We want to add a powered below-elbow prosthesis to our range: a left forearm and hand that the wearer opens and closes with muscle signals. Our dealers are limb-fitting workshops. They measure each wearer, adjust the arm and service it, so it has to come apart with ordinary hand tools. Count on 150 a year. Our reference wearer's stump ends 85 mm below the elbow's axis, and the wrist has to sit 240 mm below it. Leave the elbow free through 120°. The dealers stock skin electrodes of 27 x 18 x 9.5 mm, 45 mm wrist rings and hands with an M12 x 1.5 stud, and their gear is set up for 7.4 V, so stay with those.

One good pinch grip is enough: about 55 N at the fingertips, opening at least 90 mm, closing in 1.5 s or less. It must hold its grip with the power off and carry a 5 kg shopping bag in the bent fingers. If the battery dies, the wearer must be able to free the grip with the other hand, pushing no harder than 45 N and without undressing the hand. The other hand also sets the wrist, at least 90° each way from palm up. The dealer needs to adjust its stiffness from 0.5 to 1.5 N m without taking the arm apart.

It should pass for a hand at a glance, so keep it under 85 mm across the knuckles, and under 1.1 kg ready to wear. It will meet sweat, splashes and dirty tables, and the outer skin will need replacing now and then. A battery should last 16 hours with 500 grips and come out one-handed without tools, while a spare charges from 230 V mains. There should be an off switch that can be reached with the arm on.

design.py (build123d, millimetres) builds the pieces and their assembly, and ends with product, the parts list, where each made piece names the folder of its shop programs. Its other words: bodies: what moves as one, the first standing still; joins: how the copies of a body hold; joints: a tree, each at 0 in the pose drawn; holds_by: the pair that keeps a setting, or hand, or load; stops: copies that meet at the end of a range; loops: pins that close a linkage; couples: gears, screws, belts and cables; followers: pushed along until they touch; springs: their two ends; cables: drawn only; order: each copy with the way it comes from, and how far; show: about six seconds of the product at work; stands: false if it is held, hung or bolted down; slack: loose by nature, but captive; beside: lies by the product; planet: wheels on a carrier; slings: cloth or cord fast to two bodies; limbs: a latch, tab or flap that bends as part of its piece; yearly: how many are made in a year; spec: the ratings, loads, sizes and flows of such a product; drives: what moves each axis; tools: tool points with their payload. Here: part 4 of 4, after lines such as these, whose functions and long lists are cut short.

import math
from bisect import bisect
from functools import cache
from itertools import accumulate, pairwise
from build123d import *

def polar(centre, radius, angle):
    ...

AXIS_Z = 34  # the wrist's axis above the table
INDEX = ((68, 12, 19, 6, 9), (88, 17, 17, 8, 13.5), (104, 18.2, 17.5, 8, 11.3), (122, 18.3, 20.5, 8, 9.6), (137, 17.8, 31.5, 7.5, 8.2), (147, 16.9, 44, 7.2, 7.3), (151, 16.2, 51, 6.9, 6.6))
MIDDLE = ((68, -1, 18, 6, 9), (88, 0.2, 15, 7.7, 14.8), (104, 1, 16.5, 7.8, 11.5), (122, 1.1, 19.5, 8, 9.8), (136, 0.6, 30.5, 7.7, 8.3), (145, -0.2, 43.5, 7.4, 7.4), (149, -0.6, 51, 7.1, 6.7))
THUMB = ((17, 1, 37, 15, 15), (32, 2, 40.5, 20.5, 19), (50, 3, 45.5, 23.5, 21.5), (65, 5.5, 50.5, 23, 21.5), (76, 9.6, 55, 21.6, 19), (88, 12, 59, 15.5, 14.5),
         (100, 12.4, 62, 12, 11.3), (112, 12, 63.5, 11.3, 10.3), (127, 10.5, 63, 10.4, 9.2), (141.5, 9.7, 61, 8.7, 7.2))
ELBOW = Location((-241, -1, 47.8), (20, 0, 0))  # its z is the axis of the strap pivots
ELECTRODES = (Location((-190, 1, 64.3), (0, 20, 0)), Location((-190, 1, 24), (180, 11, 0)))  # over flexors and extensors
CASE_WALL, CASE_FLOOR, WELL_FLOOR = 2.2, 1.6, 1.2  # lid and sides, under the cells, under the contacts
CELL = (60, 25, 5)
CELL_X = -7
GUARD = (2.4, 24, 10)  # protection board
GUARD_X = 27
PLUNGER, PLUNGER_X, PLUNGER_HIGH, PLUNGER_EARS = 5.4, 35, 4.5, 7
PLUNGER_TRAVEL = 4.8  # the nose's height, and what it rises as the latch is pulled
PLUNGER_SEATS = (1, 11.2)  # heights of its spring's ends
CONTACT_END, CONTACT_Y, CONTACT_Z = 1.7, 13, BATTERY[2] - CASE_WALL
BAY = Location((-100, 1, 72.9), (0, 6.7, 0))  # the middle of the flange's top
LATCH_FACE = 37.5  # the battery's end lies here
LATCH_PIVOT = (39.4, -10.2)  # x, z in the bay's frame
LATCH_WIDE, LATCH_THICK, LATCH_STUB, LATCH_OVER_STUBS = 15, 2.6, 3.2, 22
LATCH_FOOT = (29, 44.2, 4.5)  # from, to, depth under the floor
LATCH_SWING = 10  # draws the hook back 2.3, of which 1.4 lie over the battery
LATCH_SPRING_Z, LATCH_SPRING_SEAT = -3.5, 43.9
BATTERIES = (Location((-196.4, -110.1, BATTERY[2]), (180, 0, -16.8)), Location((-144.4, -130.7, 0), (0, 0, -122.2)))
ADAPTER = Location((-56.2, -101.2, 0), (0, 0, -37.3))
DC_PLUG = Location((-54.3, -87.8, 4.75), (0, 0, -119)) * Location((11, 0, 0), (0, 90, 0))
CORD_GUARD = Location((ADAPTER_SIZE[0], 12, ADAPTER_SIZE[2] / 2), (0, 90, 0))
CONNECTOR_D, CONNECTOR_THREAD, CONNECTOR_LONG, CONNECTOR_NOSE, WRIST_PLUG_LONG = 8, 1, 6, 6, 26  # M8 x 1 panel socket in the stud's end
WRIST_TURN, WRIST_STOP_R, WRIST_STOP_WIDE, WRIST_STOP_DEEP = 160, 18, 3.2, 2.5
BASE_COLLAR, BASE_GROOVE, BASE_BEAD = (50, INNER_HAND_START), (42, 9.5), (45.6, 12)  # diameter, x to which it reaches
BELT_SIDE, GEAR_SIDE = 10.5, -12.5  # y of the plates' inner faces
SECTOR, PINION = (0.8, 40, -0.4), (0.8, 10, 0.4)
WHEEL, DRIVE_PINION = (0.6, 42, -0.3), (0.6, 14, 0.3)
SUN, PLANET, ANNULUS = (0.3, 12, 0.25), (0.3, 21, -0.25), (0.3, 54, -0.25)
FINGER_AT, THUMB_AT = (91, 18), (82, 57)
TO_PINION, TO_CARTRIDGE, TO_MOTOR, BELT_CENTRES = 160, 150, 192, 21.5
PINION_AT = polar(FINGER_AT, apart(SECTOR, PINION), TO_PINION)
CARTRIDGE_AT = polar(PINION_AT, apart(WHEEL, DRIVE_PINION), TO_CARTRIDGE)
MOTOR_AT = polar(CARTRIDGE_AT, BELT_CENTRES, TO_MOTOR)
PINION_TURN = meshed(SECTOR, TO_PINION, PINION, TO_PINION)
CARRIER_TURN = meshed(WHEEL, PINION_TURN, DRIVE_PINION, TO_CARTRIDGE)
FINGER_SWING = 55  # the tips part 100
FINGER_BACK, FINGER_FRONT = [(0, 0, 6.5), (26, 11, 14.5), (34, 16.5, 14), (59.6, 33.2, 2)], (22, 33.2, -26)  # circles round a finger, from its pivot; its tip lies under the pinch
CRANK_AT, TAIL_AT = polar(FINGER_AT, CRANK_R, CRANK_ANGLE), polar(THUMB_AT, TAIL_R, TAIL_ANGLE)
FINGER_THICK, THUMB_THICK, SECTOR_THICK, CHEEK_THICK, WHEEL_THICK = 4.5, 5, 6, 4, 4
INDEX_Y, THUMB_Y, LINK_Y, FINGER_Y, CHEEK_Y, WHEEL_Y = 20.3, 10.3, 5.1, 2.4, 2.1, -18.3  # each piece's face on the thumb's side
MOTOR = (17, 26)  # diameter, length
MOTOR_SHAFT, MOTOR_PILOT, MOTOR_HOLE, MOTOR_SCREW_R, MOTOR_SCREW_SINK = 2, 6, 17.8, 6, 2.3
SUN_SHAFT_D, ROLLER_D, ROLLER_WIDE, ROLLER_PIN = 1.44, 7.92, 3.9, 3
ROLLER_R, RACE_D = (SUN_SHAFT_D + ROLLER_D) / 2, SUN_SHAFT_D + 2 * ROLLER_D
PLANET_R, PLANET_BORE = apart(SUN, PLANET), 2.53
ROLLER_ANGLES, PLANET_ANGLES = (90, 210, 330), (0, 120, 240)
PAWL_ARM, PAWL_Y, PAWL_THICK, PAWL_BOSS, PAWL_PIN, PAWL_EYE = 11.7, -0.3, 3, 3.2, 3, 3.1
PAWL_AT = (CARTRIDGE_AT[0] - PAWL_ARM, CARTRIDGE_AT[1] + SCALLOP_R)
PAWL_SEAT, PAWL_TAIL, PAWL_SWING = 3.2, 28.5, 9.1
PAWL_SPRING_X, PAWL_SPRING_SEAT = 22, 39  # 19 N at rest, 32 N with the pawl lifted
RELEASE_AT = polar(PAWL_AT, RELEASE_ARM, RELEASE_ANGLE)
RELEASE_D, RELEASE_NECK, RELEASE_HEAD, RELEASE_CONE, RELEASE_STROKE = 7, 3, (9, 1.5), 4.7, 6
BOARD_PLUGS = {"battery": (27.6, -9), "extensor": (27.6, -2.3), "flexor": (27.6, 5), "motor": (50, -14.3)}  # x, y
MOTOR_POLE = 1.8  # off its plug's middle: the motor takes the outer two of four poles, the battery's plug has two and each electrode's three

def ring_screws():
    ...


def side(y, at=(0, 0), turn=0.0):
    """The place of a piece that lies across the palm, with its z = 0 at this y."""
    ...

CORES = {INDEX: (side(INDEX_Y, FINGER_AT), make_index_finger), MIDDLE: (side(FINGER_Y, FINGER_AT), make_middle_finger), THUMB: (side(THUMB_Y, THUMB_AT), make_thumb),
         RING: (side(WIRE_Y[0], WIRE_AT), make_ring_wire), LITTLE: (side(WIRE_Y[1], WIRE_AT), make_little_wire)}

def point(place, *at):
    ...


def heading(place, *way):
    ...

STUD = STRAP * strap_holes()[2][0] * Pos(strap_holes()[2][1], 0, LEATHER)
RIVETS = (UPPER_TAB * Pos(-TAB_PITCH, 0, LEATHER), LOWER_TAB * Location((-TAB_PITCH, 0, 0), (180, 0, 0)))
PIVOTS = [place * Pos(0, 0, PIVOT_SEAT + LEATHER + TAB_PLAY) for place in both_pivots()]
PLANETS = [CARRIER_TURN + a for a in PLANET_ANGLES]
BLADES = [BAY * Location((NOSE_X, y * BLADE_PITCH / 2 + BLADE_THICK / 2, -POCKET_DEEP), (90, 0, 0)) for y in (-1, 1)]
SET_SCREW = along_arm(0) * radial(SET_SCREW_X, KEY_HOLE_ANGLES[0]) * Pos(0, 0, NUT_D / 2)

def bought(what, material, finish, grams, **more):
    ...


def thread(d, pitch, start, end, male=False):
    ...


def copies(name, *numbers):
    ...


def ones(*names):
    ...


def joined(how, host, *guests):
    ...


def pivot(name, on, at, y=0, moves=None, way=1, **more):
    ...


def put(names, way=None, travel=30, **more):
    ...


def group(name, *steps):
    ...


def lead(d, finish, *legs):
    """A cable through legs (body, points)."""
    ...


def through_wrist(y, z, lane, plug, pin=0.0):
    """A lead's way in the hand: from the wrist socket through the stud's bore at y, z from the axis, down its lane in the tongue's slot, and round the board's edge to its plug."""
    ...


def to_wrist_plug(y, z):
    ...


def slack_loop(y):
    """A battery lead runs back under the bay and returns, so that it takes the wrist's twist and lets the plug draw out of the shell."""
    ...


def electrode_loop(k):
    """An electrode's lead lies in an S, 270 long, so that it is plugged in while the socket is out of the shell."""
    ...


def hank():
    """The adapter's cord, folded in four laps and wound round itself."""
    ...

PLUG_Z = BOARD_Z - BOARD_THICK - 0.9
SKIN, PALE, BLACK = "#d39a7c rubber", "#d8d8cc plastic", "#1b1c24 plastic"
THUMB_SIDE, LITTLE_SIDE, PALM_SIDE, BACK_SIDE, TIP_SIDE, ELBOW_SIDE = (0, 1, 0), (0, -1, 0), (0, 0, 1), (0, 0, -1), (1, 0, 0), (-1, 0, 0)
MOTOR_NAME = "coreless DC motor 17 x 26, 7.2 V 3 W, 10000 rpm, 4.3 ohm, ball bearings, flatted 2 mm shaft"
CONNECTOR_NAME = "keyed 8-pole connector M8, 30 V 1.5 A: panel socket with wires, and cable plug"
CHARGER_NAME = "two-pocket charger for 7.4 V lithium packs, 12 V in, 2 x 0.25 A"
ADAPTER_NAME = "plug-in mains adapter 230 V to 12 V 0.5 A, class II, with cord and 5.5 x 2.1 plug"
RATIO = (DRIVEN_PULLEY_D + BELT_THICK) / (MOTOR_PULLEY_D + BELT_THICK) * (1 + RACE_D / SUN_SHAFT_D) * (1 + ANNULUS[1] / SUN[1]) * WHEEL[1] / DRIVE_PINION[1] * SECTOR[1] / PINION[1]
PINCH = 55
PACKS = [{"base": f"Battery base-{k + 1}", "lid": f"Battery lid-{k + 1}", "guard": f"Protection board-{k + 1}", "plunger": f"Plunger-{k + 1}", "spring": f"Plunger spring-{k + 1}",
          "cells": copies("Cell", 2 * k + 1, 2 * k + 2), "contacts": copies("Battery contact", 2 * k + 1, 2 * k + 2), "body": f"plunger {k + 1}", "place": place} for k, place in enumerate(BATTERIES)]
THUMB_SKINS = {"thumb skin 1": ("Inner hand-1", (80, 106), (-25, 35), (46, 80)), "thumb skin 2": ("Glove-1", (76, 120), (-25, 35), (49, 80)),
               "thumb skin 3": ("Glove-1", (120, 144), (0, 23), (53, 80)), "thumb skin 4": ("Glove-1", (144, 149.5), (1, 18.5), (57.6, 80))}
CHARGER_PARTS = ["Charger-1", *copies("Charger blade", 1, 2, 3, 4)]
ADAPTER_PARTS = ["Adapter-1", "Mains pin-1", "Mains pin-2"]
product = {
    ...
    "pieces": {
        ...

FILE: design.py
        "Wrist socket": bought(CONNECTOR_NAME, "brass C360", "nickel", 2.5, threads=[thread(CONNECTOR_D, CONNECTOR_THREAD, (0, 0, 0), (0, 0, CONNECTOR_LONG), True)]),
        "Wrist plug": bought(CONNECTOR_NAME, "PA6", BLACK, 4),
        **{name: bought(f"hardened dowel pin {size}, steel", "bearing steel 100Cr6", "steel", grams)
           for name, size, grams in (("Wrist stop pin", "3 m6 x 10", 0.55), ("Pawl pin", "3 m6 x 30", 1.65), ("Tie pin", "4 m6 x 22", 2.15), ("Tail pin", "4 m6 x 8", 0.78), ("Planet pin", "2.5 m6 x 5", 0.19))},
        "Clip": {"bought": "DIN6799 3.2"},
        "Release clip": {"bought": "DIN6799 4"},
        "Bush": bought("wrapped composite bush 5 x 7 x 5", "phosphor bronze", "bronze", 0.71),
        **{f"Input bearing {ring}": {"bought": "BEARING 684"} for ring in ("inner", "outer")},
        "Needle": bought("needle roller DIN 5402, 2.5 x 3.8", "bearing steel 100Cr6", "steel", 0.15),
        "Belt": bought("elastic endless flat belt 2.5 x 0.4 x 68, polyurethane", "TPU", "black rubber", 0.1),  # stretched to 72, it pulls 3 N a strand; the motor at its limit needs 1.7
        "Motor": bought(MOTOR_NAME, "steel DC01", "steel", 20, threads=[thread(2, 0.4, (0, y, 0), (0, y, 3)) for y in (-MOTOR_SCREW_R, MOTOR_SCREW_R)]),
        "Motor rotor": bought(MOTOR_NAME, "copper", "copper", 7),
        "Capacitor": bought("ceramic capacitor 10 nF 50 V, dipped, 5 x 2.5 x 2, with wire legs", "resin", "#c98a2b plastic", 0.1),
        "Cell": bought("lithium-polymer cell 502560, 3.7 V 750 mAh", "aluminium 5052-H32", "aluminium", 14.5),
        "Protection board": bought("2S lithium protection module with thermistor, 7.4 V 3 A", "FR4", "green", 1),
        "Charger": bought(CHARGER_NAME, "ABS", BLACK, 60),
        "Charger blade": bought(CHARGER_NAME, "phosphor bronze", "gold", 0.3),
        "Adapter": bought(ADAPTER_NAME, "ABS", BLACK, 120),
        "Mains pin": bought(ADAPTER_NAME, "brass C360", "brass", 1.3),
        "DC plug": bought(ADAPTER_NAME, "PVC", BLACK, 3),
        "DC barrel": bought(ADAPTER_NAME, "brass C360", "nickel", 1.5),
    },
    "bodies": {
        "forearm": ["Shell-1"],
        "strap": ["Side tab-1", "Side tab-2", "Cuff strap-1", "Button stud-1", *copies("Binding post", 1, 2), *copies("Binding screw", 1, 2), "Stud screw-1"],
        "latch": ["Latch-1", "Contact blade-1", "Contact blade-2"],
        # The cartridge's housing is held by the pawl alone, and spins with all that is in it under an overload or while the pawl is lifted; it counts as part of the hand
        "hand": [*ones("Hand base", "Wrist socket", "Wrist plug", "Keyed washer", "Wrist nut", "Set screw", "Wrist stop pin", "Belt plate", "Gear plate", "Thumb cheek", "Post screw", "Pawl pin", "Pawl spring", "Thumb pin",
                       "Short spacer", "Cartridge housing", "Input cover", "Output cover", "Input bearing outer", "Friction ring", "Shim", "Ring gear", "Motor", "Capacitor", "Belt", "Belt guard", "Gear guard", "Control board", "Board screw",
                       "Back cover", "Inner hand", "Glove"),
                 *copies("Belt plate screw", 1, 2, 3, 4), *copies("Gear plate screw", 1, 2), *copies("Spacer", 1, 2), *copies("Bush", 1, 2, 4, 5), *copies("Disc spring", 1, 2),
                 *copies("Motor screw", 1, 2), *copies("Guard screw", 1, 2, 3, 4), *copies("Cover screw", 1, 2, 3)],
        "fingers": ones("Finger shaft", "Index finger", "Middle finger", "Ring wire", "Little wire", "Wire clamp", "Clamp screw", "Tie pin", "Crank pin", "Sector", "Index pad", "Middle pad", "Ring pad", "Little pad"),
        "thumb": ["Thumb-1", "Bush-3", "Tail pin-1", "Thumb pad-1"],
        "link": ["Link-1"],
        "pinion": ["Pinion shaft-1", "Wheel-1", "Clip-1"],
        "carrier": ["Output carrier-1", "Drive pinion-1", "Clip-2", *copies("Planet pin", 1, 2, 3)],
        **{f"planet {k}": [f"Planet-{k}"] for k in (1, 2, 3)},
        "lock": [*ones("Lock driver", "Lock cam", "Sun gear"), *copies("Needle", 1, 2, 3, 4), *copies("Lock spring", 1, 2)],  # the driver leads the cam by 5 degrees, in which it frees the needles
        **{f"roller {k}": [f"Roller-{k}"] for k in (1, 2, 3)},
        "sun shaft": ones("Sun shaft", "Driven pulley", "Input bearing inner"),
        "rotor": ones("Motor rotor", "Motor pulley"),
        "release": ["Pawl-1"],
        "release pin": ones("Release pin", "Release clip"),
        **{pack["body"]: [pack["plunger"]] for pack in PACKS},
    },
    "joins": [
        *joined("glue", "Shell-1", *copies("Thread insert", 1, 2, 3, 4)),
        *joined("snap", "Socket-1", "Electrode-1", "Electrode-2"),
        *joined("glue", "Bay tub-1", "Latch insert-1"),
        *joined("snap", "Bay tub-1", "Bay cap-1"),
        *joined("glue", "Latch-1", "Contact blade-1", "Contact blade-2"),
        *joined("press", "Wrist ring-1", "Friction cup-1", "Friction cup-2"),
        *joined("press", "Hand base-1", "Wrist stop pin-1"),
        *joined("snap", "Hand base-1", "Inner hand-1"),
        *joined("press", "Belt plate-1", "Bush-1", "Bush-4", "Thumb pin-1", "Pawl pin-1"),
        *joined("press", "Gear plate-1", "Bush-2", "Bush-5", "Pawl pin-1"),
        *joined("press", "Thumb cheek-1", "Thumb pin-1"),
        *joined("press", "Finger shaft-1", "Index finger-1", "Middle finger-1", "Sector-1"),
        *joined("press", "Tie pin-1", "Index finger-1", "Middle finger-1"),
        *joined("press", "Crank pin-1", "Middle finger-1", "Sector-1"),
        *joined("press", "Thumb-1", "Bush-3", "Tail pin-1"),
        *joined("snap", "Pinion shaft-1", "Clip-1"),
        *joined("snap", "Output carrier-1", "Clip-2"),
        *joined("snap", "Release pin-1", "Release clip-1"),
        *joined("press", "Output carrier-1", *copies("Planet pin", 1, 2, 3)),
        *joined("press", "Cartridge housing-1", *ones("Input cover", "Output cover", "Ring gear")),
        *joined("press", "Input cover-1", "Input bearing outer-1"),
        *joined("press", "Sun shaft-1", "Input bearing inner-1"),
        *joined("glue", "Sun shaft-1", "Driven pulley-1"),
        *joined("glue", "Motor rotor-1", "Motor pulley-1"),
        *joined("glue", "Motor-1", "Capacitor-1"),
        *[[f"{pad_name} pad-1", f"{core}-1", "overmould"] for pad_name, core in (("Index", "Index finger"), ("Middle", "Middle finger"), ("Ring", "Ring wire"), ("Little", "Little wire"), ("Thumb", "Thumb"))],
        *[join for pack in PACKS for join in (*joined("glue", pack["base"], pack["lid"], pack["guard"], pack["cells"][0]), *joined("glue", *pack["cells"]), *joined("glue", pack["lid"], *pack["contacts"]))],
    ],
    "joints": [
        {"name": "wrist", "type": "hinge", "on": "forearm", "moves": "hand", "at": [0, 0, AXIS_Z], "axis": [1, 0, 0], "range": [-WRIST_TURN, WRIST_TURN], "holds_by": ["Friction cup-1", "Hand base-1"]},
        pivot("fingers", "hand", FINGER_AT, range=[0, FINGER_SWING]),
        pivot("thumb", "hand", THUMB_AT, 8, way=-1),
        pivot("link", "fingers", CRANK_AT, 4),
        pivot("pinion", "hand", PINION_AT),
        pivot("carrier", "hand", CARTRIDGE_AT, -13),
        *[pivot(f"planet {k + 1}", "carrier", polar(CARTRIDGE_AT, PLANET_R, a), -5) for k, a in enumerate(PLANETS)],
        pivot("lock", "hand", CARTRIDGE_AT, 2),
        *[pivot(f"roller {k + 1}", "lock", polar(CARTRIDGE_AT, ROLLER_R, a), 5) for k, a in enumerate(ROLLER_ANGLES)],
        pivot("sun shaft", "hand", CARTRIDGE_AT, 13),
        pivot("rotor", "hand", MOTOR_AT),
        pivot("release", "hand", PAWL_AT, PAWL_Y, way=-1, range=[0, PAWL_SWING]),
        {"name": "release pin", "type": "slide", "on": "hand", "moves": "release pin", "at": [RELEASE_AT[0], GEAR_SIDE, RELEASE_AT[1]], "axis": [0, 1, 0], "range": [0, RELEASE_STROKE], "holds_by": ["Pawl-1", "Release pin-1"]},
        {"name": "strap", "type": "hinge", "on": "forearm", "moves": "strap", "at": point(ELBOW, 0, 0, 0), "axis": heading(ELBOW, 0, 0, -1), "slack": True},  # worn, the soft cuff opens out and follows the elbow through 120 degrees
        {"name": "latch", "type": "hinge", "on": "forearm", "moves": "latch", "at": point(BAY, LATCH_PIVOT[0], 0, LATCH_PIVOT[1]), "axis": [0, 1, 0], "range": [0, LATCH_SWING]},
        *[{"name": pack["body"], "type": "slide", "on": "forearm", "moves": pack["body"], "at": point(pack["place"], PLUNGER_X, 0, 2), "axis": heading(pack["place"], 0, 0, 1), "range": [0, PLUNGER_TRAVEL]} for pack in PACKS],
    ],
    "stops": [
        *[{"joint": "wrist", "at": at, "between": ["Wrist stop pin-1", "Wrist ring-1"]} for at in (-WRIST_TURN, WRIST_TURN)],
        {"joint": "fingers", "at": FINGER_SWING, "between": ["Tie pin-1", "Belt plate-1"]},
        {"joint": "release", "at": 0, "between": ["Pawl-1", "Cartridge housing-1"]},
        {"joint": "release", "at": PAWL_SWING, "between": ["Pawl-1", "Hand base-1"]},
        *[{"joint": "release pin", "at": at, "between": [name, "Gear plate-1"]} for at, name in ((0, "Release clip-1"), (RELEASE_STROKE, "Release pin-1"))],
        *[{"joint": "latch", "at": at, "between": ["Latch-1", "Latch insert-1"]} for at in (0, LATCH_SWING)],
        *[{"joint": pack["body"], "at": at, "between": [pack["plunger"], pack[half]]} for pack in PACKS for at, half in ((0, "base"), (PLUNGER_TRAVEL, "lid"))],
    ],
    "followers": [{"joint": "release", "between": ["Pawl-1", "Release pin-1", "Cartridge housing-1"], "toward": -1}],
    "loops": [{"between": ["link", "thumb"], "at": [TAIL_AT[0], 4, TAIL_AT[1]], "axis": [0, 1, 0]}],
    "couples": [
        {"follows": "pinion", "drive": "fingers", "ratio": -SECTOR[1] / PINION[1], "between": ["Pinion shaft-1", "Sector-1"]},
        {"follows": "carrier", "drive": "pinion", "ratio": -WHEEL[1] / DRIVE_PINION[1], "between": ["Drive pinion-1", "Wheel-1"]},
        *[{"follows": f"planet {k}", "drive": "carrier", "ratio": -ANNULUS[1] / PLANET[1], "between": [f"Planet-{k}", "Ring gear-1"], "planet": True} for k in (1, 2, 3)],
        {"follows": "lock", "drive": "carrier", "ratio": 1 + ANNULUS[1] / SUN[1], "between": ["Sun gear-1", "Planet-1"], "planet": True},
        *[{"follows": f"roller {k}", "drive": "lock", "ratio": -RACE_D / ROLLER_D, "between": [f"Roller-{k}", "Friction ring-1"], "friction": True, "planet": True} for k in (1, 2, 3)],
        {"follows": "sun shaft", "drive": "lock", "ratio": 1 + RACE_D / SUN_SHAFT_D, "between": ["Sun shaft-1", "Roller-1"], "friction": True, "planet": True},
        {"follows": "rotor", "drive": "sun shaft", "between": ["Motor pulley-1", "Driven pulley-1"], "belt": "Belt-1"},
        # The skins ride on what they grip
        {"follows": "glove cuff", "drive": "wrist", "ratio": 1, "between": ["glove cuff", "Shell-1"], "friction": True},
        *[{"follows": name, "drive": "thumb", "ratio": 1, "between": [name, "Thumb pad-1"], "friction": True} for name in THUMB_SKINS],
    ],
    # The motor gives 3.5 mN m lasting. Stalled it would give 11.5 at 1.7 A; the board chops it to 8 at 1.15 A. The greased train passes 60% of that.
    # The brake is the needle lock, which holds the grip without current
    "drives": [{"joint": "fingers", "by": ["Motor-1", "Motor rotor-1"], "rated": round(0.0035 * 0.6 * RATIO, 1), "peak": round(0.008 * 0.6 * RATIO, 1), "speed": round(10000 * 6 / RATIO), "brake": True}],
    "tools": [{"on": "Middle finger-1", "at": [FINGER_AT[0] + 35, FINGER_Y, FINGER_AT[1] + 22], "payload_kg": 5}],  # the crook of the fingers, where a bag's handle lies; at the tips, too, the lock holds that load
    # Glove and inner hand stretch over the moving digits, and the glove's cuff, which grips the shell, twists with the wrist.
    "slings": [*([skin, "hand", "fingers"] for skin in ones("Glove", "Inner hand")), *([f"thumb skin {k}", "hand", "thumb"] for k in (1, 2))],
    "limbs": [*({"name": name, "of": skin, "box": list(zip(*box)), "at": [THUMB_AT[0], 8, THUMB_AT[1]], "axis": [0, -1, 0], "range": [0, 42]} for name, (skin, *box) in THUMB_SKINS.items()),
              {"name": "glove cuff", "of": "Glove-1", "box": [[-80, -50, 0], [BASE_COLLAR[1], 50, 80]], "at": [0, 0, AXIS_Z], "axis": [-1, 0, 0], "range": [-WRIST_TURN, WRIST_TURN]}],
    "springs": [
        {"copy": "Pawl spring-1", "from": ["hand", [PAWL_SPRING_X, PAWL_Y, PAWL_SPRING_SEAT]], "to": ["release", [PAWL_SPRING_X, PAWL_Y, PAWL_AT[1] + PAWL_SEAT]]},
        {"copy": "Latch spring-1", "from": ["forearm", point(BAY, LATCH_SPRING_SEAT, 0, LATCH_SPRING_Z)], "to": ["latch", point(BAY, LATCH_FACE + LATCH_THICK, 0, LATCH_SPRING_Z)]},
        *[{"copy": pack["spring"], "from": ["forearm", point(pack["place"], PLUNGER_X, 0, PLUNGER_SEATS[1])], "to": [pack["body"], point(pack["place"], PLUNGER_X, 0, PLUNGER_SEATS[0])]} for pack in PACKS],
    ],
    # 7.4 V from the pack in the bay, 1.15 A at most, by its protection module, the latch's blades, a red and a black lead and two poles of the wrist's connector to the board's J1.
    # On the board, behind fuse, polarity guard and switch: 7.4 V to the H-bridge, which feeds the motor by poles 1 and 4 of J4; 5 V, 20 mA to the controller and, by J2 and J3, to both electrodes.
    # Each electrode's lead has three cores, 5 V, ground and signal, and three poles of the connector. The push switch, pressed by a fingertip in its dish on the back of the hand, cuts both rails; the lock then holds the grip.
    # 12 V, 0.5 A from the mains adapter to the charger, whose blades meet the pack's contacts.
    "cables": [
        *[cable for blade, colour, y, pin in zip(BLADES, ("black rubber", "red rubber"), (-1.4, 1.4), (-0.6, 0.6)) for cable in (
            lead(1.2, colour, ("latch", [point(blade, 0, -LATCH_FOOT[2] - 1.7, 0), point(blade, -3, -LATCH_FOOT[2] - 7, 0)]), slack_loop(y), to_wrist_plug(y, 0)),
            lead(1.2, colour, through_wrist(y, 0, pin - 4.9, "battery", pin)))],
        *[cable for k, (z, lane, plug) in enumerate(((0.9, 3, "flexor"), (-0.9, -1, "extensor"))) for cable in (
            lead(1.6, "grey rubber", electrode_loop(k), to_wrist_plug(0, z)), lead(1.6, "grey rubber", through_wrist(0, z, lane, plug)))],
        *[lead(1, colour, ("hand", [point(side(BELT_SIDE, MOTOR_AT, TO_MOTOR), 5 * k, 0, MOTOR[1] + 2), (MOTOR_AT[0] - 4.5 * k, -22.5, 26 - k), (BOARD_PLUGS["motor"][0] - MOTOR_POLE * k, -23.5, 20),
                                    (BOARD_PLUGS["motor"][0] - MOTOR_POLE * k, -20.5, PLUG_Z + 0.4), (BOARD_PLUGS["motor"][0] - MOTOR_POLE * k, BOARD_PLUGS["motor"][1] - 2.4, PLUG_Z)]))
          for k, colour in ((-1, "red rubber"), (1, "black rubber"))],
        *[lead(0.8, colour, ("forearm", [point(place, *at) for at in way])) for place in BATTERIES for k, colour in ((-1, "black rubber"), (1, "red rubber")) for way in (
            *([(x, 5 * k, CASE_FLOOR + (cell + 0.5) * CELL[2]) for x in (CELL_X + CELL[0] / 2, GUARD_X - GUARD[0] / 2)] for cell in (0, 1)),
            [(GUARD_X + GUARD[0] / 2, k * (CONTACT_Y - 2), CONTACT_Z - 2.4), (PLUNGER_X - 1, k * (CONTACT_Y - 2), CONTACT_Z - 0.7)])],
        lead(2.2, "black rubber", ("forearm", [point(DC_PLUG, 0, 0, 35), point(DC_PLUG, 0, 0, 40), (-84, -147, 1.5), (-83, -165, 1.5), (-75, -179, 6), (-62, -187, 10), *hank(),
                                               point(ADAPTER * CORD_GUARD, 0, 0, 22), point(ADAPTER * CORD_GUARD, 0, 0, 16)])),
    ],
    "order": [
        put("Shell-1"),
        put(copies("Thread insert", 1, 2, 3, 4), heading(BAY, 0, 0, 1), 10),
        group("latch", put("Latch-1"), put(copies("Contact blade", 1, 2), heading(BAY, 0, 0, 1), 10)),
        group("insert", put("Latch insert-1"), put("Latch spring-1", heading(BAY, -1, 0, 0), 10)),
        group("bay", put("Bay tub-1"), put("@latch", heading(BAY, 0, 0, 1), 20), put("@insert", heading(BAY, 0, 0, 1), 20)),
        put("@bay", heading(BAY, 0, 0, 1), 25),
        put(copies("Bay screw", 1, 2, 3, 4), heading(BAY, 0, 0, 1), 10),
        group("input", put("Input cover-1"), put(ones("Input bearing outer", "Input bearing inner"), THUMB_SIDE, 10), put("Sun shaft-1", LITTLE_SIDE, 20)),
        group("carrier", put("Output carrier-1"), put(copies("Planet pin", 1, 2, 3), THUMB_SIDE, 10), put(copies("Planet", 1, 2, 3), THUMB_SIDE, 10)),
        group("cartridge", put("Cartridge housing-1"), put("Friction ring-1", THUMB_SIDE, 15), put("Lock driver-1", THUMB_SIDE, 20), *(put(name, THUMB_SIDE, 15) for name in copies("Roller", 1, 2, 3)), put("@input", THUMB_SIDE, 15),
              put("Lock cam-1", LITTLE_SIDE, 20), put(copies("Needle", 1, 2, 3, 4), LITTLE_SIDE, 20), put(copies("Lock spring", 1, 2), LITTLE_SIDE, 20), put("Sun gear-1", LITTLE_SIDE, 20),
              put("Shim-1", LITTLE_SIDE, 15), put("Ring gear-1", LITTLE_SIDE, 15), put("@carrier", LITTLE_SIDE, 15), put("Output cover-1", LITTLE_SIDE, 20)),
        *[group(f"{pad_name.lower()} digit", put(f"{core}-1"), put(f"{pad_name} pad-1", TIP_SIDE, 60))
          for pad_name, core in (("Index", "Index finger"), ("Middle", "Middle finger"), ("Ring", "Ring wire"), ("Little", "Little wire"), ("Thumb", "Thumb"))],
        group("finger pair", put("Finger shaft-1"), put("Sector-1", THUMB_SIDE, 35), put("@middle digit", THUMB_SIDE, 35), put("Link-1", THUMB_SIDE, 25), put("Crank pin-1", THUMB_SIDE, 30)),
        group("thumb", put("@thumb digit"), put(["Bush-3", "Tail pin-1"], THUMB_SIDE, 15)),
        group("belt plate", put("Belt plate-1"), put(copies("Bush", 1, 4), LITTLE_SIDE, 10),
              put(ones("Motor", "Motor rotor"), LITTLE_SIDE, 15), put("Capacitor-1", LITTLE_SIDE, 10), put(copies("Motor screw", 1, 2), THUMB_SIDE, 15)),
        group("ring", put("Wrist ring-1"), put("Friction cup-1", TIP_SIDE, 10), put("Friction cup-2", ELBOW_SIDE, 20)),
        group("hand", put("Gear plate-1"), put(copies("Bush", 2, 5), THUMB_SIDE, 10),
              put("Hand base-1", THUMB_SIDE, 40), put(copies("Gear plate screw", 1, 2), LITTLE_SIDE, 20), put("Wrist stop pin-1", ELBOW_SIDE, 30),
              put("@cartridge", THUMB_SIDE, 50), put("Pinion shaft-1", THUMB_SIDE, 50), put("Spacer-1", THUMB_SIDE, 40), put("Thumb cheek-1", THUMB_SIDE, 30), put("Post screw-1", LITTLE_SIDE, 25),
              put("@finger pair", THUMB_SIDE, 70), put("@thumb", THUMB_SIDE, 30), put("@belt plate", THUMB_SIDE, 45), put(copies("Belt plate screw", 1, 2, 3, 4), THUMB_SIDE, 20), put("Thumb pin-1", THUMB_SIDE, 25),
              put("Pawl spring-1", PALM_SIDE, 20), put("Pawl-1", PALM_SIDE, 25), put(["Spacer-2", "Short spacer-1"], PALM_SIDE, 25), put("Pawl pin-1", THUMB_SIDE, 40),
              put("Release pin-1", LITTLE_SIDE, 40), put("Release clip-1", PALM_SIDE, 15),
              put("@index digit", THUMB_SIDE, 25), put("Tie pin-1", THUMB_SIDE, 30),
              put("Drive pinion-1", LITTLE_SIDE, 15), put("Wheel-1", LITTLE_SIDE, 15), put("Clip-1", heading(side(0, turn=PINION_TURN), -1, 0, 0), 8), put("Clip-2", heading(side(0, turn=CARRIER_TURN), -1, 0, 0), 8),
              put(ones("Motor pulley", "Driven pulley"), THUMB_SIDE, 15), put("Belt-1", in_place="wound"),  # stretched over the pulleys' rims
              put("Belt guard-1", THUMB_SIDE, 15), put(copies("Guard screw", 1, 2), THUMB_SIDE, 15), put("Gear guard-1", LITTLE_SIDE, 40), put(copies("Guard screw", 3, 4), LITTLE_SIDE, 15),
              put("@ring digit", PALM_SIDE, 10), put("@little digit", PALM_SIDE, 10), put("Wire clamp-1", PALM_SIDE, 15), put("Clamp screw-1", PALM_SIDE, 15),
              put("Control board-1", BACK_SIDE, 20), put("Board screw-1", BACK_SIDE, 15), put("Back cover-1", BACK_SIDE, 20), put(copies("Cover screw", 1, 2, 3), BACK_SIDE, 15),
              put("@ring", ELBOW_SIDE, 25), *(put(name, ELBOW_SIDE, 20) for name in ("Keyed washer-1", "Disc spring-1", "Disc spring-2", "Wrist nut-1")), put("Set screw-1", heading(SET_SCREW, 0, 0, 1), 18),
              put("Wrist socket-1", ELBOW_SIDE, 15), put("Wrist plug-1", ELBOW_SIDE, 15)),  # the plug's leads, soldered to the latch's blades, reach out of the shell for this
        put("@hand", TIP_SIDE, 30),
        *[put(f"Ring screw-{k + 1}", heading(place, 0, 0, 1), 12) for k, place in enumerate(ring_screws())],
        group("socket", put("Socket-1"), *[put([f"Electrode-{k + 1}", *copies("Electrode contact", 3 * k + 1, 3 * k + 2, 3 * k + 3)], path=[heading(place, 0, 0, -14), [-90, 0, 0]]) for k, place in enumerate(ELECTRODES)],
              *[put(f"Electrode plug-{k + 1}", heading(place, 0, 0, 1), 10) for k, place in enumerate(ELECTRODES)]),
        put("@socket", ELBOW_SIDE, 110),
        group("strap", put("Cuff strap-1"), put("Side tab-1", heading(ELBOW, 0, 0, 1), 10), put("Side tab-2", heading(ELBOW, 0, 0, -1), 10),
              *[step for k, place in enumerate(RIVETS) for step in (put(f"Binding post-{k + 1}", heading(place, 0, 0, 1), 6), put(f"Binding screw-{k + 1}", heading(place, 0, 0, -1), 6))],
              put("Stud screw-1", heading(STUD, 0, 0, -1), 8), put("Button stud-1", heading(STUD, 0, 0, 1), 6)),
        put("@strap", ELBOW_SIDE, 80),
        *[step for k, (name, place) in enumerate(zip(("Upper", "Lower"), PIVOTS)) for step in (put(f"{name} pivot post-1", heading(place, 0, 0, 1), 15), put(f"Pivot screw-{k + 1}", heading(place, 0, 0, -1), 10))],
        put("Inner hand-1", TIP_SIDE, 160),
        put("Glove-1", TIP_SIDE, 230),
        put("Bay cap-1", heading(BAY, 0, 0, 1), 20),
        *[step for k, pack in enumerate(PACKS) for up in [heading(pack["place"], 0, 0, 1)] for step in (
            group(f"lid {k + 1}", put(pack["lid"]), put(pack["contacts"], heading(pack["place"], 0, 0, -1), 10)),
            group(f"battery {k + 1}", put(pack["base"]), *(put(name, up, 15) for name in (*pack["cells"], pack["guard"], pack["plunger"], pack["spring"], f"@lid {k + 1}"))),
            put(f"@battery {k + 1}", PALM_SIDE, 20))],
        put(CHARGER_PARTS, PALM_SIDE, 30),
        put([*ADAPTER_PARTS, "DC plug-1", "DC barrel-1"], PALM_SIDE, 50),
    ],
    "show": [{"move": {"wrist": -90}, "seconds": 1}, {"move": {"fingers": FINGER_SWING}, "seconds": 1.2}, {"move": {"fingers": 15}, "seconds": 0.9}, {"move": {"wrist": -30}, "seconds": 0.8},
             {"move": {"fingers": 45}, "seconds": 0.7}, {"move": {"fingers": 0}, "seconds": 0.9}, {"move": {"wrist": 0}, "seconds": 0.6}],
    "stands": False,
    "beside": [*(name for pack in PACKS for name in (pack["base"], pack["lid"], pack["guard"], pack["plunger"], pack["spring"], *pack["cells"], *pack["contacts"])), *CHARGER_PARTS, *ADAPTER_PARTS, "DC plug-1", "DC barrel-1"],
    "spec": {"grams": 960,
             "volts": 7.4,
             "mates": [["Hand base-1", "M12x1.5"]],
             "loads": [{"on": "Thumb-1", "newtons": PINCH, "way": [0, 0, 1], "at": point(CORES[THUMB][0], 58, 4, THUMB_THICK / 2)},
                       *({"on": f"{name} finger-1", "newtons": PINCH / 2, "way": [0.6, 0, -0.8], "at": point(CORES[rows][0], *FINGER_BACK[-1][:2], FINGER_THICK / 2)} for name, rows in (("Index", INDEX), ("Middle", MIDDLE)))]},
}
